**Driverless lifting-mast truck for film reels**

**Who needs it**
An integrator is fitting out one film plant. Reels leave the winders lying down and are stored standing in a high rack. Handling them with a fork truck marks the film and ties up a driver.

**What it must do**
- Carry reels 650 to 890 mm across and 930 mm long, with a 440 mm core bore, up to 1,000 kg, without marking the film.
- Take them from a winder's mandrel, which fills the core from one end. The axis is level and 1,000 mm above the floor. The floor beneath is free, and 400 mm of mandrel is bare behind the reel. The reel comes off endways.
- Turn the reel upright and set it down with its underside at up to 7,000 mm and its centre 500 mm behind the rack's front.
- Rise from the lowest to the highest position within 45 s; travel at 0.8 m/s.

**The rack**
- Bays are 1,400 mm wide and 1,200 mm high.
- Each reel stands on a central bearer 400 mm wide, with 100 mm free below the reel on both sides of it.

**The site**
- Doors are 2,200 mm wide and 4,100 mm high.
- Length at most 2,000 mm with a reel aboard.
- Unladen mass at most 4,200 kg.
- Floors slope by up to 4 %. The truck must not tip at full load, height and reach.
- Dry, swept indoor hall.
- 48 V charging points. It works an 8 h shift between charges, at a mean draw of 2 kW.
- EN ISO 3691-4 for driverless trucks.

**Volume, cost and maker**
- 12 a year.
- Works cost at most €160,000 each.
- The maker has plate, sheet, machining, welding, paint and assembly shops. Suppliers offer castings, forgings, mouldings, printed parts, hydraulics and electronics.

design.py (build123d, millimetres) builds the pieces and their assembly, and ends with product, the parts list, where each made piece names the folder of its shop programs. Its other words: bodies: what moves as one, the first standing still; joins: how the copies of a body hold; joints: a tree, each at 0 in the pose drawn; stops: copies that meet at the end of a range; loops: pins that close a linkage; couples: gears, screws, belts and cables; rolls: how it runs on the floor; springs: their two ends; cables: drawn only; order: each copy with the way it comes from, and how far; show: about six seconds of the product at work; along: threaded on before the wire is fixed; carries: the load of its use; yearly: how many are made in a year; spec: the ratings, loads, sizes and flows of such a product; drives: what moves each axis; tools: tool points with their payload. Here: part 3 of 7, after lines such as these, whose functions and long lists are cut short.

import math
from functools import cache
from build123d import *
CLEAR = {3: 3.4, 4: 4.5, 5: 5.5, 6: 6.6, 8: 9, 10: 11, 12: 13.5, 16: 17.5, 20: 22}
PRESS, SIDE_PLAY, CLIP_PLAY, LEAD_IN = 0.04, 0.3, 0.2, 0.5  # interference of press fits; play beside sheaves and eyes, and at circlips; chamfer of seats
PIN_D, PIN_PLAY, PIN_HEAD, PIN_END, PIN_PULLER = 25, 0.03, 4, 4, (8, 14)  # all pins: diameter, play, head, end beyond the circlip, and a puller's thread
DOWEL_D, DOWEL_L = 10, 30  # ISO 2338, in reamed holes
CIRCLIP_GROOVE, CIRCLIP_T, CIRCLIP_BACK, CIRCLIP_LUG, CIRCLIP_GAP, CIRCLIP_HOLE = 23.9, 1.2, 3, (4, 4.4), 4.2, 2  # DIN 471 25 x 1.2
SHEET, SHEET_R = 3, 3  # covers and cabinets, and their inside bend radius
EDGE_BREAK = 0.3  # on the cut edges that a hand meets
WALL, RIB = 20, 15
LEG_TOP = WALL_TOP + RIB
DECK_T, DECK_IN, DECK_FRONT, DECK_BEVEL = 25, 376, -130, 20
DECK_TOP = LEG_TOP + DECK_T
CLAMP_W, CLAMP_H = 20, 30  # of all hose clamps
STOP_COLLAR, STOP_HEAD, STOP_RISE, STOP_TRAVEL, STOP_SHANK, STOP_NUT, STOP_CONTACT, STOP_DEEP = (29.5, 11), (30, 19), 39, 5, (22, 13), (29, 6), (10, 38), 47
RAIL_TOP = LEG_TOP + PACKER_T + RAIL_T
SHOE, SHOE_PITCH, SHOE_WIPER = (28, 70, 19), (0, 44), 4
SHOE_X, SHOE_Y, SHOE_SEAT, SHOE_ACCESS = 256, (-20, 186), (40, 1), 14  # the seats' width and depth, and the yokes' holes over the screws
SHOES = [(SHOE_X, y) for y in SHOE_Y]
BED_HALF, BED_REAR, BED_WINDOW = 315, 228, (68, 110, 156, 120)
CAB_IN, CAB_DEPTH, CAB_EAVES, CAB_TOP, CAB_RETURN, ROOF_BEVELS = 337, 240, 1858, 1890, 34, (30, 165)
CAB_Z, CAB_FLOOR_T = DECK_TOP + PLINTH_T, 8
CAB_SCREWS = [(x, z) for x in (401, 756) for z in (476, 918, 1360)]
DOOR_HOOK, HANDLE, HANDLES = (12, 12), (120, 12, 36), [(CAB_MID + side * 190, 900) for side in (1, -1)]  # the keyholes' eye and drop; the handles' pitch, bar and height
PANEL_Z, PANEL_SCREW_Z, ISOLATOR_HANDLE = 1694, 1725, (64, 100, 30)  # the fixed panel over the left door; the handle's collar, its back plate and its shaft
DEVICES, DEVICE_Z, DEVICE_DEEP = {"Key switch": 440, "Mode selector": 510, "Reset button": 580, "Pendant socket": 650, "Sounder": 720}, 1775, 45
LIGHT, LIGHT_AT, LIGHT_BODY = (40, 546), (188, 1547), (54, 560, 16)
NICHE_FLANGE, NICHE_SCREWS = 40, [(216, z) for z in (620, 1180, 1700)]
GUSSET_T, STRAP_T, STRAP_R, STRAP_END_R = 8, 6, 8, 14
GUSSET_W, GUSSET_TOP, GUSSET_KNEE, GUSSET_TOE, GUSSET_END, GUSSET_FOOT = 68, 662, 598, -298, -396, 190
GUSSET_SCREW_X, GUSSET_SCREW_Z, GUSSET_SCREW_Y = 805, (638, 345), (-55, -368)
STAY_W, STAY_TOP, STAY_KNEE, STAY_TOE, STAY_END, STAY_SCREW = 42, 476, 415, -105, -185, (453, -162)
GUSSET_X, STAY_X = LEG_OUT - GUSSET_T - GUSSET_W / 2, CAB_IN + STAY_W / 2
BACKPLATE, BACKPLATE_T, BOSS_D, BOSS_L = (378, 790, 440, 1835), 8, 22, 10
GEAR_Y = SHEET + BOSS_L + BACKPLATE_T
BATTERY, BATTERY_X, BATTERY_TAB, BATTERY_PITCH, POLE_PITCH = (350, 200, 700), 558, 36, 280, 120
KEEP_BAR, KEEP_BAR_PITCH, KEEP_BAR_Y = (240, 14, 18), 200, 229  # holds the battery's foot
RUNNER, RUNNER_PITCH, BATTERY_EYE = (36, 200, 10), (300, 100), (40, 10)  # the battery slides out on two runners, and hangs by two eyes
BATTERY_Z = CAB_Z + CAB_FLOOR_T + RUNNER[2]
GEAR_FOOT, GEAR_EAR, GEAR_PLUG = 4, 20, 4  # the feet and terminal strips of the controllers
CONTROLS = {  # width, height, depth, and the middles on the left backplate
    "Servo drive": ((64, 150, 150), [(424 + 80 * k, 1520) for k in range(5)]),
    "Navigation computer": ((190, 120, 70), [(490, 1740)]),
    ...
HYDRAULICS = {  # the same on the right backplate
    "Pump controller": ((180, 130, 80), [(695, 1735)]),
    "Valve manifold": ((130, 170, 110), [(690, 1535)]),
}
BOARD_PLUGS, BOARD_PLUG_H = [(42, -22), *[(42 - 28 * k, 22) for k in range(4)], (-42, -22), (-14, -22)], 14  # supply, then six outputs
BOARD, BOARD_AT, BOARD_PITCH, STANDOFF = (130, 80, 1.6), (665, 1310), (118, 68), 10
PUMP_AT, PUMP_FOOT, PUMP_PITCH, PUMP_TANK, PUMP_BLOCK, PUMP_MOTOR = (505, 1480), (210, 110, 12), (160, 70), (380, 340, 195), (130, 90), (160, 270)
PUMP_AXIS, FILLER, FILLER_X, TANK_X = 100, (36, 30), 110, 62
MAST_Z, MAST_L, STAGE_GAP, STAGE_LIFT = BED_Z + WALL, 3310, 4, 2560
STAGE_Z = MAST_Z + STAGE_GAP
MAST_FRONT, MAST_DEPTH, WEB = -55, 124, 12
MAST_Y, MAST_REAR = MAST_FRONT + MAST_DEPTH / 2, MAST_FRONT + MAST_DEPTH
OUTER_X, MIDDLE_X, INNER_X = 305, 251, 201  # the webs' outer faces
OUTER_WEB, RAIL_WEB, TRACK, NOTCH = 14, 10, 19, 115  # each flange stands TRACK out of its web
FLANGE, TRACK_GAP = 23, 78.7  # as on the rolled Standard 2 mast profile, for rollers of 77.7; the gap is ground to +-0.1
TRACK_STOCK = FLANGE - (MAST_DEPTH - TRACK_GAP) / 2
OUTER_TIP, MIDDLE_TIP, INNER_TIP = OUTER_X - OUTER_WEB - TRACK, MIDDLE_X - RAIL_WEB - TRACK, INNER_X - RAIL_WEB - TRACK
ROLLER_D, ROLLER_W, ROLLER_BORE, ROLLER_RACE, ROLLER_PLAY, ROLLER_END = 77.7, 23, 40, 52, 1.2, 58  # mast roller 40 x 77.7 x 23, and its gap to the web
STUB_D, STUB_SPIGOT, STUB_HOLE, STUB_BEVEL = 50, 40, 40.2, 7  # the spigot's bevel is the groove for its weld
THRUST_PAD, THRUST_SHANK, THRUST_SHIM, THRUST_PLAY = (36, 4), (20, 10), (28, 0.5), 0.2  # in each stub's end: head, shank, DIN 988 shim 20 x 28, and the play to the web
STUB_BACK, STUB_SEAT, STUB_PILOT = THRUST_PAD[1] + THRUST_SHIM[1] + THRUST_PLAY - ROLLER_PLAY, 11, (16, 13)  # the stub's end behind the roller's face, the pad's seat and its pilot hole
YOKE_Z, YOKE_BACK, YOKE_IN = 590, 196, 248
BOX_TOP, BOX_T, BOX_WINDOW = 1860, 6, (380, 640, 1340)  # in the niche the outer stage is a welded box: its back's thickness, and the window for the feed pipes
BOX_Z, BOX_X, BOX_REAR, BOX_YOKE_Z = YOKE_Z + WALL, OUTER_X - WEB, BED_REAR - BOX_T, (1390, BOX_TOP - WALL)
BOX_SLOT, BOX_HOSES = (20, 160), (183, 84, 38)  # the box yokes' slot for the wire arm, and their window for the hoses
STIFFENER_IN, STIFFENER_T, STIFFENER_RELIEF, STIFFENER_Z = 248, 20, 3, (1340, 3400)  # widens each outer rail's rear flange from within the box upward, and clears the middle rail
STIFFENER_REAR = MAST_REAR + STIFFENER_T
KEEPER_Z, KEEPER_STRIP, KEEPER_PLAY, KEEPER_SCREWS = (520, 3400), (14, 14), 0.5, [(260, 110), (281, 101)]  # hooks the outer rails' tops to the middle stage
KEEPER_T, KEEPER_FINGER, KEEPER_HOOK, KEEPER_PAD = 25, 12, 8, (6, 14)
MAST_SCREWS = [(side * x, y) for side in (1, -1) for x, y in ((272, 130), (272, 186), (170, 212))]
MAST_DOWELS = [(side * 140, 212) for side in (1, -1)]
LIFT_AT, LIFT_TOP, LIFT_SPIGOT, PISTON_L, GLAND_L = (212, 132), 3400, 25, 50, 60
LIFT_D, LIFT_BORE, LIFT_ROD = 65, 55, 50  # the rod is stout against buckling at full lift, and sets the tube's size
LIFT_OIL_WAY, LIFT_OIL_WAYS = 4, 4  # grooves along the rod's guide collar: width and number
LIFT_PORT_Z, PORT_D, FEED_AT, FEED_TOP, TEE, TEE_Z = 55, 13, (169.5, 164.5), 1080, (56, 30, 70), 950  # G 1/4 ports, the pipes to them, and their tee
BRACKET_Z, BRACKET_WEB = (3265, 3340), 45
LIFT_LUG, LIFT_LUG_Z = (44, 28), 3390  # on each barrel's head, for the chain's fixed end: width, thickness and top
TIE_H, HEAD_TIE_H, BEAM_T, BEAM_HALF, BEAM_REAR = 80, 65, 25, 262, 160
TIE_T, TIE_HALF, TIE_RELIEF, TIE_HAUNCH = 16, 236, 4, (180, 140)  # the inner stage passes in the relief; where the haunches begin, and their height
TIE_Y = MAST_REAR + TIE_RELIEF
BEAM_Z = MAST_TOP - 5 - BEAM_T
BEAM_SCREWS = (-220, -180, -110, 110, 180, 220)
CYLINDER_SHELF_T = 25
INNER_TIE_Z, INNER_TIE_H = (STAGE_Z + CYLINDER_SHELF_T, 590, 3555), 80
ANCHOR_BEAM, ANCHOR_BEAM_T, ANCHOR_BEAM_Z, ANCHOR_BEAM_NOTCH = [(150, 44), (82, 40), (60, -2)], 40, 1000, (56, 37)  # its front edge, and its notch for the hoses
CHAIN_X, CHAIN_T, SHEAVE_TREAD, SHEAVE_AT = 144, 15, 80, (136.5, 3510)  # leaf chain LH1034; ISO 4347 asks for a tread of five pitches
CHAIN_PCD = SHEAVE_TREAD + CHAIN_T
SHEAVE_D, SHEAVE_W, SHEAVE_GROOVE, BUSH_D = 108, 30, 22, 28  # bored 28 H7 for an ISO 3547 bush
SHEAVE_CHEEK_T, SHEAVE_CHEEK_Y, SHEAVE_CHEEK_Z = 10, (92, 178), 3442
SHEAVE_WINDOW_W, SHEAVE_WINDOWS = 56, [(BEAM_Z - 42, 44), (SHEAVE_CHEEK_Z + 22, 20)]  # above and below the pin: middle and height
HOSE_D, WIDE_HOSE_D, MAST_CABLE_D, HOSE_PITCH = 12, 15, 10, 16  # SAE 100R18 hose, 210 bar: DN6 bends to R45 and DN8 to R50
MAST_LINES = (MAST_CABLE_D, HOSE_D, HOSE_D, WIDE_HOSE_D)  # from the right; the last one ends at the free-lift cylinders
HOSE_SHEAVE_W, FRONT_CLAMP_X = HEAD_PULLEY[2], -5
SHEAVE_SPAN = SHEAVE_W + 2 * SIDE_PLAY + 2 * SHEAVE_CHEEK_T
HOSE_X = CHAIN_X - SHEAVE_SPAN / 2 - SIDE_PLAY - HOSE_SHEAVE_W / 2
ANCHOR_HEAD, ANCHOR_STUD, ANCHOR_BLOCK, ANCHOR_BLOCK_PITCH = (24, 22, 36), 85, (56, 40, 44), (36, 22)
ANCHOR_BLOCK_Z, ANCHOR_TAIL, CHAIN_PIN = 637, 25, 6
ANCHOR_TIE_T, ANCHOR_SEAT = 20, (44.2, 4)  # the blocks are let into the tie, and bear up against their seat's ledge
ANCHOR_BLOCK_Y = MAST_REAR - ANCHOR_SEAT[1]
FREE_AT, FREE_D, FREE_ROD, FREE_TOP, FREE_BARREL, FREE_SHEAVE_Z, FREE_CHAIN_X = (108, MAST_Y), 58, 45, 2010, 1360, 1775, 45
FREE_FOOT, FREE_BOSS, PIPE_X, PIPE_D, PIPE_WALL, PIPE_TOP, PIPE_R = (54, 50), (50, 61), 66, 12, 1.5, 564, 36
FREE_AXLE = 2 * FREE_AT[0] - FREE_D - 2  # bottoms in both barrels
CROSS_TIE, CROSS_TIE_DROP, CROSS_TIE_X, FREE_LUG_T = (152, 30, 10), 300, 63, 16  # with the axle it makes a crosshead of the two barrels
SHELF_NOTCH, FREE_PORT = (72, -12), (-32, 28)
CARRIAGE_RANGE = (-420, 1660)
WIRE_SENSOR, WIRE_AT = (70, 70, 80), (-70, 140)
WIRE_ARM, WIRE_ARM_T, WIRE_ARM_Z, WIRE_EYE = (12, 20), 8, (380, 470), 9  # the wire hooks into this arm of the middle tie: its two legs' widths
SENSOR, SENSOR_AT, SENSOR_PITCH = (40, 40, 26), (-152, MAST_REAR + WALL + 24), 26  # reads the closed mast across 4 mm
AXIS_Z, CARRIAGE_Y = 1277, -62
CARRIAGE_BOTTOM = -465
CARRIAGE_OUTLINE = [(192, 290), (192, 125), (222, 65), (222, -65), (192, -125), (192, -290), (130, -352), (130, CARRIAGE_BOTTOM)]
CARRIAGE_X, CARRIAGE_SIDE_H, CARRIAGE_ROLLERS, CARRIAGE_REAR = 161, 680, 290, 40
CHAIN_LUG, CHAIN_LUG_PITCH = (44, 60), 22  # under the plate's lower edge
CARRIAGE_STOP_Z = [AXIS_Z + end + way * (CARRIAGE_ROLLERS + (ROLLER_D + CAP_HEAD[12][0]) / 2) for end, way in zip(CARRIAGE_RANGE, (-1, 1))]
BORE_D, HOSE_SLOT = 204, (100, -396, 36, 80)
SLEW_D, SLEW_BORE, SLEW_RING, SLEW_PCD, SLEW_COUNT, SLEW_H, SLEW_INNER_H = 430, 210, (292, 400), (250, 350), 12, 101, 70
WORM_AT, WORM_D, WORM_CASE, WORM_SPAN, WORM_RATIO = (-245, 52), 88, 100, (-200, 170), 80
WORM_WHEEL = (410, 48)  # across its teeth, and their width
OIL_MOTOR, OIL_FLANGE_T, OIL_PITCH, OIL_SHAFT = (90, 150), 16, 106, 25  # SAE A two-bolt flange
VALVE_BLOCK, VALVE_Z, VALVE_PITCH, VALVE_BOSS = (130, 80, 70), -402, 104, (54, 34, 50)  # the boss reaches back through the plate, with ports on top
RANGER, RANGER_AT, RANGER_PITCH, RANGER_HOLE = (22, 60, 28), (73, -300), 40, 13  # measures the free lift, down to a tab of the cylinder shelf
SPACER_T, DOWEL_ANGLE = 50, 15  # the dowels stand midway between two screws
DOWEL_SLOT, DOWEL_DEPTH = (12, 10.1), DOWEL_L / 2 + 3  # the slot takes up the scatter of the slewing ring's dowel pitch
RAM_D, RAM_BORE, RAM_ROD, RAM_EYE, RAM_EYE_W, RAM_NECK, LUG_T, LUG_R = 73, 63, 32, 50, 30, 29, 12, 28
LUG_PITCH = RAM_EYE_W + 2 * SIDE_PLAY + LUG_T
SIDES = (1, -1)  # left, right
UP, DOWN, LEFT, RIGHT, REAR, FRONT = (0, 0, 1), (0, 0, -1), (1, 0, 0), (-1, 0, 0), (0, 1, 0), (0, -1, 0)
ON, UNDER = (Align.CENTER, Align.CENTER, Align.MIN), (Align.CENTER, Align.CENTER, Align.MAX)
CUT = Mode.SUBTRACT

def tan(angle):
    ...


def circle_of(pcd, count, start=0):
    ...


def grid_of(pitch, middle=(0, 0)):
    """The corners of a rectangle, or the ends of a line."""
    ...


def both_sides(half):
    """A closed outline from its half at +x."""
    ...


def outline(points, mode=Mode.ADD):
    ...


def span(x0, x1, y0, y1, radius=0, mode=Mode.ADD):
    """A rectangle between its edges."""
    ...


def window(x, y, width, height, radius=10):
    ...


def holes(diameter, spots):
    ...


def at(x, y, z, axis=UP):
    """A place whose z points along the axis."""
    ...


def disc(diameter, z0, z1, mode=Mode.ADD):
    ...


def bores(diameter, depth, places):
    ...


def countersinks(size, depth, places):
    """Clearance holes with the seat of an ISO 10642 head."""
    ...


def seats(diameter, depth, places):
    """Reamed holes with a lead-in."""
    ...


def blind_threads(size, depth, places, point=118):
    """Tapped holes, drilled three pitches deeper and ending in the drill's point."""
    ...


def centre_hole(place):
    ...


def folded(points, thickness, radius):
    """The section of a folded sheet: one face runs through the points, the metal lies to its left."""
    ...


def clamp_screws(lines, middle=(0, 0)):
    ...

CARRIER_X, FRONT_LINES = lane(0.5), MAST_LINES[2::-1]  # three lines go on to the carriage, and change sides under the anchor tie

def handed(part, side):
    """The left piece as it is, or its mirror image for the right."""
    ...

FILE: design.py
def make_device(name):
    """A one-piece 22 mm control device; the collar seats at z = 0."""
    collar, height = STOP_COLLAR
    with BuildPart() as device:
        disc(collar, 0, height)
        fillet(device.edges().group_by(Axis.Z)[-1], 1.2)
        disc(STOP_SHANK[0], -STOP_SHANK[1], 0)
        disc(STOP_SHANK[0] - 2, -DEVICE_DEEP, 0)
        with Locations((0, 0, height)):
            if name == "Key switch":
                Cylinder(9, 6, align=ON)
                Box(2.5, 20, 30, align=ON)
            elif name == "Mode selector":
                Box(7, 24, 14, align=ON)
            elif name == "Reset button":
                Cylinder(11, 3, align=ON)
            elif name == "Pendant socket":
                Cylinder(8, 12, align=UNDER, mode=CUT)
            else:
                with GridLocations(5, 0, 3, 1):
                    Box(2, 16, 3, align=UNDER, mode=CUT)
    return device.part


def make_niche_panel():
    front = CAB_DEPTH - NICHE_FLANGE
    with BuildPart() as panel:
        with BuildSketch(Plane.XY.offset(CAB_Z + 2)):
            add(folded([(CAB_IN, front), (CAB_IN, CAB_DEPTH), (-CAB_IN, CAB_DEPTH), (-CAB_IN, front)], SHEET, SHEET_R))
        extrude(amount=CAB_EAVES - CAB_Z)
        bores(CLEAR[6], SHEET, [at(side * CAB_IN, y, z, (side, 0, 0)) for side in SIDES for y, z in NICHE_SCREWS])
    return panel.part


def make_strap(width, line, screws):
    """A gusset's folded strap along a line of (y, z) that ends on the cabinet's front."""
    with BuildPart() as strap:
        with BuildSketch(Plane.YZ):
            add(folded(line, STRAP_T, STRAP_R))
        extrude(amount=width / 2, both=True)
        fillet(strap.edges().filter_by(Axis.Y).group_by(Axis.Z)[-1], STRAP_END_R)
        bores(CLEAR[10], STRAP_T, screws)
    return strap.part


def make_gusset_strap(side):
    x = GUSSET_SCREW_X - GUSSET_X
    screws = [at(x, -STRAP_T, z, FRONT) for z in GUSSET_SCREW_Z] + [at(x, GUSSET_SCREW_Y[0], DECK_TOP + STRAP_T)]
    return handed(make_strap(GUSSET_W, [(DECK_FRONT + DECK_BEVEL + 4, DECK_TOP), (0, DECK_TOP), (0, GUSSET_TOP)], screws), side)


def make_gusset_foot():
    with BuildPart() as foot:
        with BuildSketch() as shape:
            span(GUSSET_X - GUSSET_W / 2, GUSSET_X + GUSSET_W / 2, GUSSET_END, GUSSET_END + GUSSET_FOOT)
            fillet(shape.vertices().group_by(Axis.Y)[0], STRAP_END_R)
            holes(CLEAR[10], [(GUSSET_SCREW_X, GUSSET_SCREW_Y[1])])
        extrude(amount=STRAP_T)
    return foot.part


def make_stay_strap():
    screws = [at(0, -STRAP_T, STAY_SCREW[0], FRONT), at(0, STAY_SCREW[1], RAIL_TOP + STRAP_T)]
    return make_strap(STAY_W, [(STAY_END, RAIL_TOP), (STAY_TOE, RAIL_TOP), (0, STAY_KNEE), (0, STAY_TOP)], screws)


def make_gusset_plate():
    with BuildPart() as plate:
        with BuildSketch():
            outline([(0, GUSSET_KNEE), (GUSSET_TOE, LEG_TOP + 1), (DECK_FRONT - 4, LEG_TOP + 1), (DECK_FRONT + DECK_BEVEL, DECK_TOP + 1), (0, DECK_TOP + 1)])
        extrude(amount=GUSSET_T)
    return plate.part


def make_stay_plate():
    with BuildPart() as plate:
        with BuildSketch():
            outline([(0, STAY_KNEE + STRAP_R), (STAY_TOE - STRAP_R, RAIL_TOP), (0, RAIL_TOP)])
        extrude(amount=GUSSET_T)
    return plate.part


def make_light_strip():
    with BuildPart() as light:
        Box(*LIGHT_BODY, align=UNDER)
        with BuildSketch():
            SlotOverall(LIGHT[1], LIGHT[0], rotation=90)
        extrude(amount=SHEET + 2)
        chamfer(light.edges().group_by(Axis.Z)[-1], 1)
    return light.part


def feet_of(size, middle=(0, 0)):
    """The two fixing holes of a controller."""
    return grid_of((0, size[1] + GEAR_EAR), middle)


BATTERY_SCREWS = grid_of((BATTERY_PITCH, 0), (BATTERY_X, BATTERY_Z + BATTERY[2] + BATTERY_TAB / 2))


def make_backplate(side):
    with BuildPart() as plate:
        with BuildSketch():
            span(*BACKPLATE, 8)
            holes(CLEAR[8], CAB_SCREWS)  # locate the bosses
            holes(8, BATTERY_SCREWS)
            holes(5, [p for size, middles in (CONTROLS if side > 0 else HYDRAULICS).values() for middle in middles for p in feet_of(size, middle)])
            if side > 0:
                holes(3, grid_of(BOARD_PITCH, BOARD_AT))
            else:
                holes(8, grid_of(PUMP_PITCH, PUMP_AT))
        extrude(amount=BACKPLATE_T)
    return plate.part


def make_backplate_boss():
    with BuildPart() as boss:
        disc(BOSS_D, 0, BOSS_L)
        chamfer(boss.edges().filter_by(GeomType.CIRCLE), 0.5)
        disc(8, 0, BOSS_L, CUT)
    return boss.part


def make_battery():
    """Stands on z = 0 with its back, and the tab that holds it, at y = 0."""
    width, depth, height = BATTERY
    with BuildPart() as pack:
        Box(*BATTERY, align=(Align.CENTER, Align.MIN, Align.MIN))
        fillet(pack.edges().filter_by(Axis.Z).group_by(Axis.Y)[-1], 8)
        with Locations((0, 0, height)):
            Box(width - 30, GEAR_FOOT, BATTERY_TAB, align=(Align.CENTER, Align.MIN, Align.MIN))
        with Locations(*[(x, 0.75 * depth, height) for x, _ in grid_of((POLE_PITCH, 0))]):
            Cylinder(14, 20, align=ON)  # poles
        with Locations(*[at(x, depth / 2, height + BATTERY_EYE[0] / 2, LEFT) for x, _ in grid_of((BATTERY_PITCH - 60, 0))]):
            Torus(BATTERY_EYE[0] / 2, BATTERY_EYE[1] / 2)  # lifting eyes
        with Locations((0, depth, height / 3)):
            Box(HANDLE[0] + 40, 30, 50, align=(Align.CENTER, Align.MAX, Align.CENTER), mode=CUT)
            Box(HANDLE[0] + 40, 8, 16, align=(Align.CENTER, Align.MAX, Align.CENTER))  # recessed pull
        bores(CLEAR[8], GEAR_FOOT, [at(x, GEAR_FOOT, height + BATTERY_TAB / 2, REAR) for x, _ in grid_of((BATTERY_PITCH, 0))])
    return pack.part


def make_battery_runner():
    with BuildPart() as runner:
        with BuildSketch():
            RectangleRounded(RUNNER[0], RUNNER[1], 6)
        extrude(amount=RUNNER[2])
        countersinks(6, RUNNER[2], [(*p, RUNNER[2]) for p in grid_of((0, RUNNER_PITCH[1]))])
    return runner.part


def make_battery_bar():
    with BuildPart() as bar:
        Box(*KEEP_BAR, align=ON)
        bores(CLEAR[6], KEEP_BAR[2], [(*p, KEEP_BAR[2]) for p in grid_of((KEEP_BAR_PITCH, 0))])
    return bar.part


def make_controller(name, fins=0):
    """A bought controller on its two feet, with terminals on its face and at both ends."""
    size = (CONTROLS | HYDRAULICS)[name][0]
    width, height, depth = size
    with BuildPart() as unit:
        Box(*size, align=ON)
        chamfer(unit.edges().group_by(Axis.Z)[-1], 2)
        Box(width - 10, height + 2 * GEAR_EAR, GEAR_FOOT, align=ON)
        with Locations((0, -height / 4, depth)):
            Box(width - 14, height / 4, 10, align=ON)
        with Locations((0, 0, depth - 3)):
            Box(width - 8, height + 2 * GEAR_PLUG, 0.6 * depth, align=UNDER)
        if fins:
            with Locations((0, height / 4, depth)), GridLocations((width - 20) / (fins - 1), 0, fins, 1):
                Box(3, height / 3, 8, align=ON)
        bores(CLEAR[5], GEAR_FOOT, [(*p, GEAR_FOOT) for p in feet_of(size)])
    return unit.part


def make_isolator():
    """Its shaft carries the handle out through the door."""
    (collar, back, shaft), door, switch = ISOLATOR_HANDLE, CAB_DEPTH - GEAR_Y, make_controller("Isolator")
    with BuildPart() as isolator:
        add(switch)
        disc(shaft, 0, door)
        disc(back, door - 5, door - 1)
        disc(collar, door - 1, door + 8)
        with Locations((0, 0, door + 8)):
            Box(14, collar - 6, 22, align=ON)
        bores(8, 14, [at(7, 18, door + 20, LEFT)])  # for a padlock
    return isolator.part


def make_valve_manifold():
    size, block = HYDRAULICS["Valve manifold"][0], make_controller("Valve manifold")
    with BuildPart() as manifold:
        add(block)
        with Locations((0, size[1] / 4, size[2])), GridLocations(40, 45, 3, 2):
            Cylinder(16, 50, align=ON)  # solenoids: lift, free lift, proportional lowering, carriage supply, jacks down and jacks up
        with BuildSketch(Plane.XY.offset(size[2])), Locations((0, -8)), GridLocations(40, 0, 3, 1):
            RegularPolygon(10, 6, major_radius=False)  # cartridges: the lowering valve's compensator, the jacks' pressure reducer, and the relief valve
        extrude(amount=24)
    return manifold.part


def make_power_unit():
    """Tank, pump block and motor in line along y, on a foot at z = 0."""
    neck = PUMP_BLOCK[1] / 2 + 12
    with BuildPart() as unit:
        with Locations((TANK_X, -neck, PUMP_AXIS)):
            Box(*PUMP_TANK, align=(Align.CENTER, Align.MAX, Align.CENTER))
        fillet(unit.edges().filter_by(Axis.Y), 12)
        with Locations(at(0, neck, PUMP_AXIS, REAR)):
            Cylinder(PUMP_MOTOR[0] / 2, PUMP_MOTOR[1], align=ON)
            Cylinder(PUMP_BLOCK[0] / 2 - 5, 2 * neck, align=UNDER)
        fillet(unit.edges().group_by(Axis.Y)[-1], 12)
        Box(*PUMP_FOOT, align=ON)
        Box(*PUMP_BLOCK, PUMP_AXIS + PUMP_BLOCK[0] / 2, align=ON)
        with Locations(at(FILLER_X, -neck, 1.6 * PUMP_AXIS, REAR)):
            Cylinder(FILLER[0] / 2, FILLER[1], align=ON)  # filler cap with breather and dipstick
        bores(CLEAR[8], PUMP_FOOT[2], [(*p, PUMP_FOOT[2]) for p in grid_of(PUMP_PITCH)])
    return unit.part


def make_distribution_board():
    with BuildPart() as board:
        with BuildSketch():
            Rectangle(BOARD[0], BOARD[1])
            holes(3.2, grid_of(BOARD_PITCH))
            holes(3, grid_of((12.34, 0), (BOARD_PLUGS[0][0], BOARD_PLUGS[0][1] - 3.2)))  # pegs of the Mega-Fit inlet
        extrude(amount=BOARD[2])
    return board.part


def make_standoff():
    with BuildPart() as standoff:
        with BuildSketch():
            RegularPolygon(2.75, 6, major_radius=False)
        extrude(amount=STANDOFF)
        disc(3, -6, 0)
        disc(3, STANDOFF - 7, STANDOFF, CUT)
    return standoff.part


# Mast

def make_flange(web, outward, notched, side=1):
    """A mast rail is a web between two flanges. The web's outer face lies at y = 0, and the tracks face -x; they stay bare and greased, as does the web between them."""
    back, tip, top = -TRACK * outward, web + TRACK, MAST_L - NOTCH * notched
    with BuildPart() as flange:
        with BuildSketch(Plane.YZ):
            span(back, web, 0, MAST_L)
            span(web, tip, 0, top)
        extrude(amount=FLANGE / 2, both=True)
        with BuildSketch(Plane.YZ.offset(-FLANGE / 2)):
            span(web, tip, 0, top)
            if outward:
                span(back, 0, 0, MAST_L)
        extrude(amount=TRACK_STOCK, mode=CUT)
        long_edges = flange.edges().filter_by(Axis.Z).group_by(Axis.Y)
        chamfer(long_edges[-1] + long_edges[0].sort_by(Axis.X)[0 if outward else 1:], EDGE_BREAK)  # all but the web's seam
    return handed(flange.part, side)


def make_rail_web(web, stubs, stops=()):
    """The stubs' bevelled spigots are welded all round in their holes, and dressed flush."""
    with BuildPart() as plate:
        with BuildSketch(Plane.XZ):
            span(FLANGE - MAST_DEPTH / 2, MAST_DEPTH / 2 - FLANGE, 0, MAST_L)
            holes(STUB_HOLE, [(0, z) for z in stubs])
            if stops:
                holes(12, [(0, z - STAGE_Z) for z in stops])
        extrude(amount=-web)
    return plate.part


def make_outer_flange(side=1):
    return make_flange(OUTER_WEB, False, True, side)


def make_middle_flange(side=1):
    return make_flange(RAIL_WEB, True, True, side)


def make_inner_flange():
    return make_flange(RAIL_WEB, True, False)


def make_outer_web():
    return make_rail_web(OUTER_WEB, [MAST_L - ROLLER_END])


def make_middle_web():
    return make_rail_web(RAIL_WEB, [MAST_L - ROLLER_END, ROLLER_END])


def make_inner_web():
    return make_rail_web(RAIL_WEB, [ROLLER_END], CARRIAGE_STOP_Z)


def make_rail_stiffener():
    """The outer rail's rear face lies at y = 0."""
    length = STIFFENER_Z[1] - STIFFENER_Z[0]
    with BuildPart() as bar:
        with BuildSketch():
            span(STIFFENER_IN, BOX_X, 0, STIFFENER_T)
            span(STIFFENER_IN, OUTER_TIP, 0, STIFFENER_RELIEF, mode=CUT)
        extrude(amount=length / 2, both=True)
    return bar.part


def make_keeper_strip():
    with BuildPart() as strip:
        Box(*KEEPER_STRIP, KEEPER_Z[1] - KEEPER_Z[0], align=(Align.CENTER, Align.MIN, Align.MIN))
    return strip.part


KEEPER_FACE, KEEPER_OVER = MIDDLE_TIP - KEEPER_PLAY - KEEPER_PAD[0], MAST_REAR + KEEPER_STRIP[1] + 2


def make_keeper():
    """Hooks round the strip at one end and round the stiffener at the other, so that the outer rail can't splay; its screws only hold it up."""
    face, front, over, hook = KEEPER_FACE, MAST_REAR + 2, KEEPER_OVER, STIFFENER_REAR - KEEPER_HOOK
    back, heel = LIFT_AT[1] - LIFT_D / 2 - 1, STIFFENER_IN - 2
    with BuildPart() as keeper:
        with BuildSketch():
            outline([(OUTER_X, hook), (OUTER_X, back), (272, 125), (heel, 125), (238, 104), (228, back), (face - KEEPER_FINGER, back), (face - KEEPER_FINGER, front),
                     (face, front), (face, over), (heel, over), (heel, STIFFENER_REAR), (BOX_X, STIFFENER_REAR), (BOX_X, hook)])
            holes(CLEAR[8], KEEPER_SCREWS)
        extrude(amount=KEEPER_T)
        bores(CLEAR[4], KEEPER_FINGER, [at(face - KEEPER_FINGER, over - KEEPER_PAD[1] / 2, KEEPER_T / 2, RIGHT)])
    return keeper.part


def make_keeper_pad():
    """Its back at z = 0; it lies in the keeper's corner, which stops it turning."""
    with BuildPart() as pad:
        Box(KEEPER_PAD[1], KEEPER_T, KEEPER_PAD[0], align=ON)
        disc(4, 0, KEEPER_PAD[0], CUT)
    return pad.part


def make_stub(length, spigot):
    """The roller's face lies at the length."""
    end, (pilot, drilled) = length - STUB_BACK, STUB_PILOT
    with BuildPart() as stub:
        disc(STUB_SPIGOT, -spigot, 0)
        chamfer(stub.edges().group_by(Axis.Z)[0], STUB_BEVEL)
        disc(STUB_D, 0, length - ROLLER_W)
        disc(ROLLER_BORE + PRESS, 0, end)
        chamfer(stub.edges().group_by(Axis.Z)[-1], 1)
        seats(THRUST_SHANK[0], STUB_SEAT, [(0, 0, end)])
        disc(pilot, end - drilled, end, CUT)
        with Locations((0, 0, end - drilled)):
            Cone(0, pilot / 2, pilot / 2 / tan(70), align=UNDER, mode=CUT)
    return stub.part


def make_thrust_pad():
    """Takes the side thrust on the greased web, and keeps the roller's face off it. Its head seats at z = 0."""
    with BuildPart() as pad:
        disc(THRUST_SHANK[0] + PRESS, -THRUST_SHANK[1], 0)
        disc(THRUST_PAD[0], 0, THRUST_PAD[1])
        chamfer(pad.edges().group_by(Axis.Z)[0] + pad.edges().group_by(Axis.Z)[-1], LEAD_IN)
    return pad.part


def make_thrust_shim():
    with BuildPart() as shim:
        disc(THRUST_SHIM[0], 0, THRUST_SHIM[1])
        disc(THRUST_SHANK[0] + 0.1, 0, THRUST_SHIM[1], CUT)
    return shim.part


def make_roller_inner():
    with BuildPart() as ring:
        disc(ROLLER_RACE, 0, ROLLER_W - 1)
        disc(ROLLER_RACE + 12, 5, ROLLER_W - 5)  # the row of rollers
        disc(ROLLER_BORE, 0, ROLLER_W, CUT)
    return ring.part


def make_roller_outer():
    with BuildPart() as ring:
        disc(ROLLER_D, 0, ROLLER_W)
        chamfer(ring.edges().filter_by(GeomType.CIRCLE), 1)
        disc(ROLLER_RACE + 0.4, 0, ROLLER_W, CUT)
        disc(ROLLER_RACE + 12.1, 4.95, ROLLER_W - 4.95, CUT)
    return ring.part


def make_yoke():
    """Ties the outer rails together behind the moving stages. The rear roller shoes' screws are reached through it."""
    front, rear = (y for _, y in grid_of(SHOE_PITCH, SHOES[1]))
    with BuildPart() as yoke:
        with BuildSketch():
            outline(both_sides([(OUTER_X, BED_REAR), (OUTER_X, MAST_REAR), (OUTER_TIP, MAST_REAR), (OUTER_TIP, MAST_REAR + 26), (YOKE_IN, MAST_REAR + 44), (YOKE_IN, YOKE_BACK - 20), (YOKE_IN - 20, YOKE_BACK)]))
            holes(CLEAR[16], MAST_SCREWS)
            holes(SHOE_ACCESS, grid_of((2 * SHOE_X, 0), (0, rear)))
            for side in SIDES:
                window(side * YOKE_IN, front, 2 * (SHOE_X - YOKE_IN) + SHOE_ACCESS, SHOE_ACCESS, 6)
        extrude(amount=WALL)
        blind_threads(5, 12, [at(x, YOKE_BACK, z, FRONT) for x, z in clamp_screws(MAST_LINES, (HOSE_X, WALL / 2))])
        seats(DOWEL_D, WALL, [at(*p, 0, DOWN) for p in MAST_DOWELS])
    return yoke.part


def make_yoke_web():
    with BuildPart() as web:
        with BuildSketch():
            span(MAST_REAR, BED_REAR - 8, MAST_Z + WALL, YOKE_Z)
        extrude(amount=WEB)
    return web.part


def cylinder_hook():
    """An edge from the stiffener's rear face to the lift cylinder's inner side, which stays open for the inner stage."""
    (x, y), front = LIFT_AT, STIFFENER_REAR + 3
    return [(BOX_X, STIFFENER_REAR), (STIFFENER_IN, STIFFENER_REAR), (STIFFENER_IN, front), (x - 14, front), (x - 14, y - 10), (x - 45, y - 10)]


def make_box_side():
    with BuildPart() as side:
        with BuildSketch():
            span(MAST_REAR, BOX_REAR, BOX_Z, BOX_TOP)
        extrude(amount=WEB)
    return side.part


def make_box_back():
    width, bottom, top = BOX_WINDOW
    with BuildPart() as back:
        with BuildSketch():
            span(-OUTER_X + BOX_T, OUTER_X - BOX_T, BOX_Z, BOX_TOP)
            window(0, (bottom + top) / 2, width, top - bottom, 25)
        extrude(amount=BOX_T)
    return back.part


def make_box_yoke():
    """Holds both outer rails and both lift cylinders sideways."""
    with BuildPart() as yoke:
        with BuildSketch():
            outline(both_sides([(BOX_X, BOX_REAR), *cylinder_hook()][::-1]))
            holes(LIFT_D + 0.6, grid_of((2 * LIFT_AT[0], 0), (0, LIFT_AT[1])))
            window(WIRE_AT[0], LIFT_AT[1], BOX_SLOT[0], 2 * (BOX_SLOT[1] - LIFT_AT[1]), 6)
            window(HOSE_X, *BOX_HOSES)
        extrude(amount=WALL)
    return yoke.part


def make_cylinder_bracket():
    """A hook that holds a lift cylinder against its chain's pull."""
    x, y = LIFT_AT
    with BuildPart() as bracket:
        with BuildSketch():
            outline([(x - 45, y + 23), (x - 17, y + 47), (x + 17, y + 47), (x + 38, y + 31), (BOX_X, y - 25), *cylinder_hook()][::-1])
            holes(LIFT_D + 0.6, [LIFT_AT])
            holes(8, KEEPER_SCREWS)
        extrude(amount=WALL)
    return bracket.part


def make_bracket_web():
    with BuildPart() as web:
        Box(BRACKET_WEB, BRACKET_Z[1] - BRACKET_Z[0] - WALL, WEB, align=(Align.MIN, Align.MIN, Align.MIN))
    return web.part


def make_stage_tie(height):
    """Its straight edge lies at y = 0 and its rear face at z = 0. The haunched ends are welded straight on to the middle rails."""
    start, end = TIE_HAUNCH
    with BuildPart() as tie:
        with BuildSketch():
            outline(both_sides([(TIE_HALF, 0), (TIE_HALF, end), (MIDDLE_TIP, end), (start, height)]))
        extrude(amount=TIE_T + TIE_RELIEF)
        with Locations((0, 0, TIE_T)):
            Box(2 * MIDDLE_TIP, 3 * end, TIE_RELIEF, align=ON, mode=CUT)
    return tie.part


def make_middle_tie():
    return make_stage_tie(TIE_H)


def make_wire_arm():
    """Stands on the middle tie's rear face, and reaches over the height encoder."""
    (upright, level), (bottom, under), face, end = WIRE_ARM, WIRE_ARM_Z, TIE_Y + TIE_T, WIRE_AT[1] + 12
    with BuildPart() as arm:
        with BuildSketch():
            outline([(face, bottom), (face + upright, bottom), (face + upright, under), (end, under), (end, under + level), (face, under + level)])
            holes(WIRE_EYE, [(WIRE_AT[1], under + level / 2)])
        extrude(amount=WIRE_ARM_T)
    return arm.part


def make_head_tie():
    with BuildPart() as tie:
        add(make_stage_tie(HEAD_TIE_H))
        blind_threads(8, 24, [at(x, 0, TIE_T / 2, FRONT) for x in BEAM_SCREWS])
    return tie.part


def make_head_beam():
    with BuildPart() as beam:
        with BuildSketch():
            outline(both_sides([(BEAM_HALF, TIE_Y - 2), (BEAM_HALF, BEAM_REAR - 25), (LIFT_AT[0] + 15, BEAM_REAR), (CHAIN_X + 35, SHEAVE_CHEEK_Y[1]),
                                (CHAIN_X - 35, SHEAVE_CHEEK_Y[1]), (CHAIN_X - 60, BEAM_REAR)]))
            holes(CLEAR[20], grid_of((2 * LIFT_AT[0], 0), (0, LIFT_AT[1])))
        extrude(amount=BEAM_T)
        countersinks(8, BEAM_T, [(x, TIE_Y + TIE_T / 2, BEAM_T) for x in BEAM_SCREWS])
    return beam.part


def make_sheave_cheek():
    front, rear = SHEAVE_CHEEK_Y
    with BuildPart() as cheek:
        with BuildSketch() as shape:
            span(front, rear, SHEAVE_CHEEK_Z, BEAM_Z)
            fillet(shape.vertices().group_by(Axis.Y)[0], 15)
            for z, height in SHEAVE_WINDOWS:
                window((front + rear) / 2, z, SHEAVE_WINDOW_W, height, 8)
            holes(PIN_D, [SHEAVE_AT])
        extrude(amount=SHEAVE_CHEEK_T)
    return cheek.part


def make_sheave():
    with BuildPart() as sheave:
        disc(SHEAVE_D, -SHEAVE_W / 2, SHEAVE_W / 2)
        chamfer(sheave.edges().filter_by(GeomType.CIRCLE), 1)
        disc(SHEAVE_D, -SHEAVE_GROOVE / 2, SHEAVE_GROOVE / 2, CUT)
        disc(SHEAVE_TREAD, -SHEAVE_GROOVE / 2, SHEAVE_GROOVE / 2)
        disc(BUSH_D, -SHEAVE_W / 2, SHEAVE_W / 2, CUT)
        chamfer(sheave.edges().filter_by(GeomType.CIRCLE).group_by(SortBy.RADIUS)[0], 0.5)
    return sheave.part


def make_bush():
    with BuildPart() as bush:
        disc(BUSH_D + PRESS, -SHEAVE_W / 2, SHEAVE_W / 2)
        disc(PIN_D + PRESS, -SHEAVE_W / 2, SHEAVE_W / 2, CUT)
    return bush.part


def hose_grooves(lines):
    """Middle and width of each line's groove."""
    return [(HOSE_PITCH * (k - (len(lines) - 1) / 2), diameter + 0.5) for k, diameter in enumerate(lines)]


def make_hose_sheave(sizes, lines):
    rim, root, width = sizes
    with BuildPart() as sheave:
        disc(rim, -width / 2, width / 2)
        chamfer(sheave.edges().filter_by(GeomType.CIRCLE), 0.5)
        for z, groove in hose_grooves(lines):
            disc(rim, z - groove / 2, z + groove / 2, CUT)
        disc(root, -width / 2, width / 2)
        disc(PIN_D + 0.3, -width / 2, width / 2, CUT)
        chamfer(sheave.edges().filter_by(GeomType.CIRCLE).group_by(SortBy.RADIUS)[0], 0.5)
    return sheave.part


def make_pin(grip, seat):
    """A headed pin. Its seat is tight in the first lug, so that it can't turn; the rest slides, and ends in a circlip groove."""
    with BuildPart() as pin:
        disc(PIN_D - PIN_PLAY, -grip - CIRCLIP_T - PIN_END, -seat)
        disc(PIN_D + PRESS, -seat, 0)
        with Locations((0, 0, -seat)):
            Cone((PIN_D - PIN_PLAY) / 2, (PIN_D + PRESS) / 2, 1, align=UNDER)
        disc(PIN_D + 2 * PIN_HEAD, 0, PIN_HEAD)
        chamfer(pin.edges().group_by(Axis.Z)[0] + pin.edges().group_by(Axis.Z)[-1], 1)
        disc(PIN_D + 1, -grip - CIRCLIP_T - 0.1, -grip, CUT)
        disc(CIRCLIP_GROOVE, -grip - CIRCLIP_T - 0.1, -grip)
        centre_hole(at(0, 0, -grip - CIRCLIP_T - PIN_END, DOWN))
        blind_threads(*PIN_PULLER, [(0, 0, PIN_HEAD)], point=140)
    return pin.part


SHORT_GRIP, RAM_GRIP = SHEAVE_SPAN + CLIP_PLAY, LUG_PITCH + LUG_T + CLIP_PLAY
LONG_SEAT = SHEAVE_CHEEK_T + HOSE_SHEAVE_W + 2 * SIDE_PLAY
LONG_GRIP = SHORT_GRIP + LONG_SEAT - SHEAVE_CHEEK_T


def make_circlip():
    width, height = CIRCLIP_LUG
    inner, eye = CIRCLIP_GROOVE / 2, (CIRCLIP_GAP + width) / 2
    with BuildPart() as clip:
        with BuildSketch() as ring:
            with Locations((0, 0.2 * CIRCLIP_BACK)):
                Circle(inner + 0.8 * CIRCLIP_BACK)
            with Locations(*[(way * eye, -0.6 * inner) for way in SIDES]):
                Rectangle(width, inner + height, align=(Align.CENTER, Align.MAX))
            Circle(inner + height, mode=Mode.INTERSECT)
            Circle(inner, mode=CUT)
            Rectangle(CIRCLIP_GAP, inner + 2 * height, align=(Align.CENTER, Align.MAX), mode=CUT)
            fillet(ring.vertices(), 0.15 * CIRCLIP_BACK)
            holes(CIRCLIP_HOLE, [(way * eye, -math.sqrt((inner + height - CIRCLIP_HOLE) ** 2 - eye ** 2)) for way in SIDES])
        extrude(amount=CIRCLIP_T)
    return clip.part


def make_free_axle():
    """25 f7 throughout, for the sheaves' bushes. It lies shut in between the barrels, which the cross tie holds together."""
    with BuildPart() as axle:
        disc(PIN_D - PIN_PLAY, -FREE_AXLE / 2, FREE_AXLE / 2)
        chamfer(axle.edges().filter_by(GeomType.CIRCLE), 1)
        centre_hole(at(0, 0, FREE_AXLE / 2))
    return axle.part


def make_cross_tie():
    with BuildPart() as tie:
        with BuildSketch():
            RectangleRounded(CROSS_TIE[0], CROSS_TIE[1], 6)
            holes(CLEAR[10], grid_of((2 * CROSS_TIE_X, 0)))
        extrude(amount=CROSS_TIE[2])
    return tie.part


LIFT_LUG_L = math.dist(LIFT_AT, (CHAIN_X, SHEAVE_AT[0] + CHAIN_PCD / 2))

def make_lift_barrel():
    """The chain's fixed end pulls on the lug at its head, against the oil's thrust, so that it doesn't bend the outer rail."""
    length = LIFT_TOP - MAST_Z
    with BuildPart() as barrel:
        disc(LIFT_D, 0, length)
        disc(LIFT_SPIGOT + PRESS, -15, 0)
        chamfer(barrel.edges().group_by(Axis.Z)[0] + barrel.edges().group_by(Axis.Z)[-1], 1)
        with BuildSketch(Plane.XY.offset(LIFT_LUG_Z - MAST_Z)), Locations((LIFT_LUG_L / 2, 0)):
            SlotCenterToCenter(LIFT_LUG_L, LIFT_LUG[0])
        extrude(amount=-LIFT_LUG[1])
        bores(CLEAR[16], LIFT_LUG[1], [(LIFT_LUG_L, 0, LIFT_LUG_Z - MAST_Z)])
        disc(LIFT_BORE, length - GLAND_L - STAGE_LIFT - PISTON_L, length - GLAND_L, CUT)
        disc(LIFT_BORE - 8, 30, length - GLAND_L, CUT)
        disc(LIFT_ROD + 0.1, length - GLAND_L, length, CUT)
        bores(PORT_D, LIFT_D / 2, [at(LIFT_D / 2, 0, LIFT_PORT_Z, LEFT)])  # G 1/4 port with the hose-burst valve
    return barrel.part


def make_lift_rod():
    """A solid plunger: the gland seals on it. The collar at its foot guides it, ends the stroke and lets the oil pass."""
    piston = LIFT_TOP - GLAND_L - STAGE_LIFT - PISTON_L - BEAM_Z
    with BuildPart() as rod:
        disc(LIFT_ROD, piston, 0)
        disc(LIFT_BORE - 0.1, piston, piston + PISTON_L)
        with PolarLocations(LIFT_BORE / 2, LIFT_OIL_WAYS):
            disc(LIFT_OIL_WAY, piston, piston + PISTON_L, CUT)
        disc(20, 0, BEAM_T + 28)
        chamfer(rod.edges().group_by(Axis.Z)[-1], 1)
    return rod.part


ELBOW_L, ELBOW_H, SOCKET_L = math.dist(LIFT_AT, FEED_AT), 26, 14
FEED_LINE = [(FEED_AT[0], MAST_Z + LIFT_PORT_Z + ELBOW_H - SOCKET_L), (FEED_AT[0], FEED_TOP), (TEE[0] / 4, FEED_TOP), (TEE[0] / 4, TEE_Z + TEE[2] - SOCKET_L)]


def make_elbow():
    """The cylinder's axis is z."""
    with BuildPart() as elbow:
        with Locations(Plane.YZ):
            disc(PORT_D, LIFT_BORE / 2 - 4, LIFT_D / 2)
            disc(20, LIFT_D / 2, ELBOW_L)
        with Locations((ELBOW_L, 0, 0)):
            disc(22, -12, ELBOW_H)
            disc(PIPE_D, ELBOW_H - SOCKET_L, ELBOW_H, CUT)
    return elbow.part


def make_tee():
    with BuildPart() as tee:
        Box(*TEE, align=ON)
        chamfer(tee.edges().filter_by(Axis.Z), 3)
        bores(PIPE_D, SOCKET_L, [(*p, TEE[2]) for p in grid_of((TEE[0] / 2, 0))])
    return tee.part


def make_inner_tie():
    with BuildPart() as tie:
        with BuildSketch():
            span(-INNER_TIP, INNER_TIP, 0, INNER_TIE_H)
        extrude(amount=WEB)
    return tie.part


def make_anchor_tie():
    """Its rear face, with the anchor blocks' seat, lies at z = 0."""
    seat = ANCHOR_BLOCK_Z - INNER_TIE_Z[1]
    with BuildPart() as tie:
        with BuildSketch():
            span(-INNER_TIP, INNER_TIP, 0, INNER_TIE_H)
            holes(10, [p for side in SIDES for p in grid_of(ANCHOR_BLOCK_PITCH, (side * CHAIN_X, seat))])
            holes(5, clamp_screws(MAST_LINES, (HOSE_X, CLAMP_W / 2)) + clamp_screws(FRONT_LINES, (FRONT_CLAMP_X, CLAMP_W / 2)))
        extrude(amount=ANCHOR_TIE_T)
        with Locations((0, seat + (ANCHOR_BLOCK[2] - ANCHOR_SEAT[0]) / 2)):
            Box(2 * INNER_TIP, *ANCHOR_SEAT, align=ON, mode=CUT)
    return tie.part


def make_cylinder_shelf():
    """Its ends fill the inner rails, and are welded to their webs and to both flanges; the cylinders stand on the rails' centre line."""
    web, front, rear = INNER_X - RAIL_WEB, MAST_Y - TRACK_GAP / 2, MAST_Y + TRACK_GAP / 2
    with BuildPart() as shelf:
        with BuildSketch():
            span(-web, web, front, rear)
            span(-INNER_TIP, INNER_TIP, front, MAST_REAR)
            span(-SHELF_NOTCH[0], SHELF_NOTCH[0], front, SHELF_NOTCH[1], mode=CUT)
            span(RANGER_AT[0] - 3, FREE_AT[0], MAST_FRONT, SHELF_NOTCH[1])  # the distance sensor's target
        extrude(amount=CYLINDER_SHELF_T)
        countersinks(12, CYLINDER_SHELF_T, [at(side * FREE_AT[0], FREE_AT[1], 0, DOWN) for side in SIDES])
    return shelf.part


def make_anchor_beam():
    """Holds the free-lift chains' fixed ends, with their nuts in the open above and below it."""
    with BuildPart() as beam:
        with BuildSketch():
            outline(both_sides([(INNER_TIP, MAST_REAR), (INNER_TIP, MAST_REAR - FLANGE + 1), *ANCHOR_BEAM]))
            window(0, MAST_REAR, ANCHOR_BEAM_NOTCH[0], 2 * ANCHOR_BEAM_NOTCH[1])
            holes(CLEAR[16], grid_of((2 * FREE_CHAIN_X, 0), (0, FREE_AT[1] + CHAIN_PCD / 2)))
        extrude(amount=ANCHOR_BEAM_T)
    return beam.part


CARRIAGE_LUG = FREE_AT[1] - CHAIN_PCD / 2 - CARRIAGE_Y


def make_chain_lug():
    """Screwed under the carriage plate, whose rear face lies at y = 0."""
    width, length = CHAIN_LUG
    with BuildPart() as lug:
        with BuildSketch() as shape:
            span(-width / 2, width / 2, -WALL, length - WALL)
            fillet(shape.vertices().group_by(Axis.Y)[-1], 10)
            holes(CLEAR[16], [(0, CARRIAGE_LUG)])
            holes(CLEAR[10], grid_of((CHAIN_LUG_PITCH, 0), (0, -WALL / 2)))
        extrude(amount=WALL)
    return lug.part


def make_anchor_block():
    _, depth, height = ANCHOR_BLOCK
    with BuildPart() as block:
        Box(*ANCHOR_BLOCK, align=(Align.CENTER, Align.MIN, Align.CENTER))
        bores(CLEAR[16], height, [(0, SHEAVE_AT[0] - CHAIN_PCD / 2 - ANCHOR_BLOCK_Y, height / 2)])
        bores(CLEAR[10], depth, [at(x, depth, z, REAR) for x, z in grid_of(ANCHOR_BLOCK_PITCH)])
    return block.part


def make_chain_anchor():
    with BuildPart() as anchor:
        Box(*ANCHOR_HEAD, align=ON)
        chamfer(anchor.edges().filter_by(Axis.X).group_by(Axis.Z)[-1], 5)
        disc(16, -ANCHOR_STUD, 0)
        bores(CHAIN_PIN, ANCHOR_HEAD[0], [at(ANCHOR_HEAD[0] / 2, 0, ANCHOR_HEAD[2] - 10, LEFT)])
    return anchor.part


FREE_ROD_Z, FREE_BARREL_Z = STAGE_Z + CYLINDER_SHELF_T, FREE_TOP - FREE_BARREL


def make_free_rod():
    """The hollow rod stands on its foot, whose elbow points toward -x."""
    top = FREE_TOP - 20 + CARRIAGE_RANGE[0] / 2 - FREE_ROD_Z
    with BuildPart() as rod:
        disc(FREE_ROD, 0, top)
        disc(FREE_FOOT[0], 0, FREE_FOOT[1])
        disc(FREE_ROD + 4.9, top - PISTON_L, top)
        with Locations((PIPE_X - FREE_AT[0], 0, 15)):
            Box(FREE_AT[0] - PIPE_X, 20, 25, align=(Align.MIN, Align.CENTER, Align.MIN))
            Cylinder(11, FREE_FOOT[1] - 5, align=ON)
        with Locations((*FREE_PORT, 15)):
            Cylinder(9, FREE_FOOT[1] - 5, align=ON)  # hose port
            Box(24, FREE_PORT[1] - 5, 25, align=(Align.MIN, Align.MAX, Align.MIN))
        disc(FREE_ROD - 14, 40, top, CUT)
        bores(PIPE_D, 15, [(PIPE_X - FREE_AT[0], 0, FREE_FOOT[1] + 10)])
        bores(12, 26, [at(0, 0, 0, DOWN)])
    return rod.part


def make_free_barrel():
    """Rises on its rod; the boss toward -x carries the sheaves' axle, and the lug below it the cross tie."""
    stroke, boss = (CARRIAGE_RANGE[1] - CARRIAGE_RANGE[0]) / 2, FREE_SHEAVE_Z - FREE_BARREL_Z
    with BuildPart() as barrel:
        disc(FREE_D, 0, FREE_BARREL)
        disc(FREE_D + 3, FREE_BARREL - 16, FREE_BARREL)
        chamfer(barrel.edges().group_by(Axis.Z)[-1], 2)
        with Locations(at(0, 0, boss, RIGHT)):
            Cylinder(FREE_BOSS[0] / 2, FREE_AT[0] - FREE_BOSS[1], align=ON)
        with BuildSketch(Plane.XY.offset(boss - CROSS_TIE_DROP)):
            span(CROSS_TIE_X - FREE_AT[0] - CROSS_TIE[1] / 2, 0, -CROSS_TIE[1] / 2, CROSS_TIE[1] / 2)
            holes(10, [(CROSS_TIE_X - FREE_AT[0], 0)])
        extrude(amount=FREE_LUG_T)
        bores(PIN_D, FREE_AT[0] - FREE_BOSS[1] - FREE_D / 2 - 1, [at(FREE_BOSS[1] - FREE_AT[0], 0, boss, RIGHT)])
        disc(FREE_ROD + 5, FREE_BARREL - 20 - PISTON_L - stroke, FREE_BARREL - 20, CUT)
        disc(FREE_ROD + 0.1, 0, FREE_BARREL - 20, CUT)
    return barrel.part


PIPE_Z = FREE_ROD_Z + FREE_FOOT[1] - 5
LINK_LINE = [(-PIPE_X, PIPE_Z), (-PIPE_X, PIPE_TOP), (PIPE_X, PIPE_TOP), (PIPE_X, PIPE_Z)]


def make_pipe(corners):
    with BuildPart() as pipe:
        with BuildLine(Plane.XZ):
            FilletPolyline(*corners, radius=PIPE_R)
        with BuildSketch(Plane((corners[0][0], 0, corners[0][1]))):
            Circle(PIPE_D / 2)
            Circle(PIPE_D / 2 - PIPE_WALL, mode=CUT)
        sweep()
    return pipe.part


def make_wire_sensor():
    width, depth, height = WIRE_SENSOR
    with BuildPart() as sensor:
        Box(*WIRE_SENSOR, align=ON)
        fillet(sensor.edges().filter_by(Axis.X).group_by(Axis.Z)[-1], 20)
        Box(width + 2 * GEAR_EAR, depth - 20, GEAR_FOOT, align=ON)
        disc(14, height - 1, height + 14)  # the wire's outlet
        bores(CLEAR[5], GEAR_FOOT, [(*p, GEAR_FOOT) for p in grid_of((width + GEAR_EAR, 0))])
    return sensor.part


def make_proximity_sensor():
    """Its face looks along -y, at the middle stage's tie."""
    with BuildPart() as sensor:
        Box(*SENSOR, align=ON)
        chamfer(sensor.edges().group_by(Axis.Y)[0], 1.5)
        bores(CLEAR[4], SENSOR[2], [(*p, SENSOR[2]) for p in grid_of((SENSOR_PITCH, 0))])
    return sensor.part


# Carriage and rotator: x across, y up from the rotator's axis, z forward

SLEW_FIXED, SLEW_TURNING = (circle_of(pcd, SLEW_COUNT) for pcd in SLEW_PCD)
FIXED_DOWELS, FRAME_DOWELS = (circle_of(pcd, 2, DOWEL_ANGLE) for pcd in SLEW_PCD)
TURNING_DOWELS = circle_of(SLEW_PCD[1], 2, -DOWEL_ANGLE)
CHAIN_LUG_SCREWS = [x for side in SIDES for x, _ in grid_of((CHAIN_LUG_PITCH, 0), (side * FREE_CHAIN_X, 0))]


def make_carriage_plate():
    with BuildPart() as plate:
        with BuildSketch():
            outline(both_sides(CARRIAGE_OUTLINE))
            holes(BORE_D, [(0, 0)])
            window(0, VALVE_Z - VALVE_BOSS[1] / 2, VALVE_BOSS[0] + 4, VALVE_BOSS[1] + 4, 4)
            for side in SIDES:
                window(side * HOSE_SLOT[0], *HOSE_SLOT[1:])
            holes(16, SLEW_FIXED)
            holes(8, grid_of((VALVE_PITCH, 0), (0, VALVE_Z)))
            holes(CLEAR[4], grid_of((0, RANGER_PITCH), RANGER_AT))
            holes(RANGER_HOLE, [RANGER_AT])
        extrude(amount=WALL)
        seats(DOWEL_D, WALL, [(*p, WALL) for p in FIXED_DOWELS])
        blind_threads(10, 17, [at(x, CARRIAGE_BOTTOM, WALL / 2, FRONT) for x in CHAIN_LUG_SCREWS])
    return plate.part


def make_carriage_side():
    with BuildPart() as plate:
        with BuildSketch() as shape:
            span(CARRIAGE_Y, CARRIAGE_REAR, -CARRIAGE_SIDE_H / 2, CARRIAGE_SIDE_H / 2)
            chamfer(shape.vertices().group_by(Axis.X)[-1], 20)
            holes(STUB_HOLE, grid_of((0, 2 * CARRIAGE_ROLLERS), (MAST_Y, 0)))
        extrude(amount=WALL)
    return plate.part


WORM = Pos(0, *WORM_AT) * Rot(0, 90, 0)


def make_slew_housing():
    with BuildPart() as housing:
        disc(SLEW_D, 0, SLEW_H - 8)
        chamfer(housing.edges().group_by(Axis.Z)[-1], 3)
        disc(SLEW_RING[1] + 2, 10, SLEW_H, CUT)
        disc(WORM_WHEEL[0] + 2, WORM_AT[1] - WORM_WHEEL[1] / 2 - 1, WORM_AT[1] + WORM_WHEEL[1] / 2 + 1, CUT)
        disc(SLEW_RING[0] - 1, 0, SLEW_INNER_H)
        with Locations((0, 0, WORM_AT[1] - 5)):
            Torus(SLEW_RING[0] / 2 - 0.5, 7)  # the row of balls
        disc(SLEW_BORE, 0, SLEW_H, CUT)
        with Locations(WORM):
            Cylinder(WORM_D / 2 + 1, 2 * SLEW_D, mode=CUT)
        bores(CLEAR[16], SLEW_INNER_H, [(*p, SLEW_INNER_H) for p in SLEW_FIXED])
        seats(DOWEL_D, DOWEL_DEPTH, [at(*p, 0, DOWN) for p in FIXED_DOWELS])
    return housing.part


def make_slew_ring():
    with BuildPart() as ring:
        disc(SLEW_RING[1], 12, SLEW_H)
        with Locations((0, 0, WORM_AT[1])):
            Cylinder(WORM_WHEEL[0] / 2, WORM_WHEEL[1])
            Torus(-WORM_AT[0], WORM_D / 2 + 0.4, mode=CUT)  # the throat
        disc(SLEW_RING[0], 0, SLEW_H, CUT)
        with Locations((0, 0, WORM_AT[1] - 5)):
            Torus(SLEW_RING[0] / 2 - 0.5, 7.05, mode=CUT)
        bores(12, 36, [(*p, SLEW_H) for p in SLEW_TURNING])
        seats(DOWEL_D, DOWEL_DEPTH, [(*p, SLEW_H) for p in TURNING_DOWELS])
    return ring.part


def oil_flange(z, thickness):
    """The oval SAE A flange, across the worm."""
    with BuildSketch(Plane(WORM).offset(z)) as oval:
        Circle(WORM_CASE / 2 - 2)
        SlotCenterToCenter(OIL_PITCH, 30, rotation=90)
    extrude(oval.sketch, amount=thickness)


def make_worm_case():
    start, end = WORM_SPAN
    with BuildPart() as case:
        with Locations(WORM):
            disc(WORM_CASE, start, end)
            disc(58, start - 55, start)  # absolute encoder
        oil_flange(end - 24, 24)
        with Locations(WORM):
            disc(WORM_D + 2, start + 60, end - 30, CUT)
            disc(45.2, start + 20, end, CUT)
        disc(SLEW_D, 0, SLEW_H + 10, CUT)
        bores(12, 24, [WORM * Pos(*p, end) for p in grid_of((0, OIL_PITCH))])
    return case.part


def make_worm():
    start, end = WORM_SPAN
    with BuildPart() as worm:
        disc(45, start + 20.5, end - 2)
        disc(WORM_D, -70, 70)
        disc(OIL_SHAFT, end - 45, end, CUT)
        with Locations((OIL_SHAFT / 2, 0, end - 22)):
            Box(6.4, 8, 46, mode=CUT)  # keyway
    return worm.part


def make_oil_motor():
    end = WORM_SPAN[1]
    with BuildPart() as motor:
        oil_flange(end, OIL_FLANGE_T)
        with Locations(WORM):
            disc(OIL_MOTOR[0] - 10, end, end + 60)
            disc(OIL_MOTOR[0] - 4, end + 60, end + OIL_MOTOR[1])
        fillet(motor.edges().group_by(Axis.X)[-1], 10)
        with Locations(WORM):
            disc(OIL_SHAFT + 0.2, end, end + 110, CUT)
            disc(60.4, end + 69.8, end + 110.2, CUT)
        bores(CLEAR[12], OIL_FLANGE_T, [WORM * Pos(*p, end + OIL_FLANGE_T) for p in grid_of((0, OIL_PITCH))])
    return motor.part


def make_oil_motor_shaft():
    end = WORM_SPAN[1]
    with BuildPart() as shaft:
        disc(OIL_SHAFT, end - 42, end + 110)
        disc(60, end + 70, end + 110)  # gerotor
        with Locations((OIL_SHAFT / 2, 0, end - 22)):
            Box(6, 8, 32)
    return shaft.part
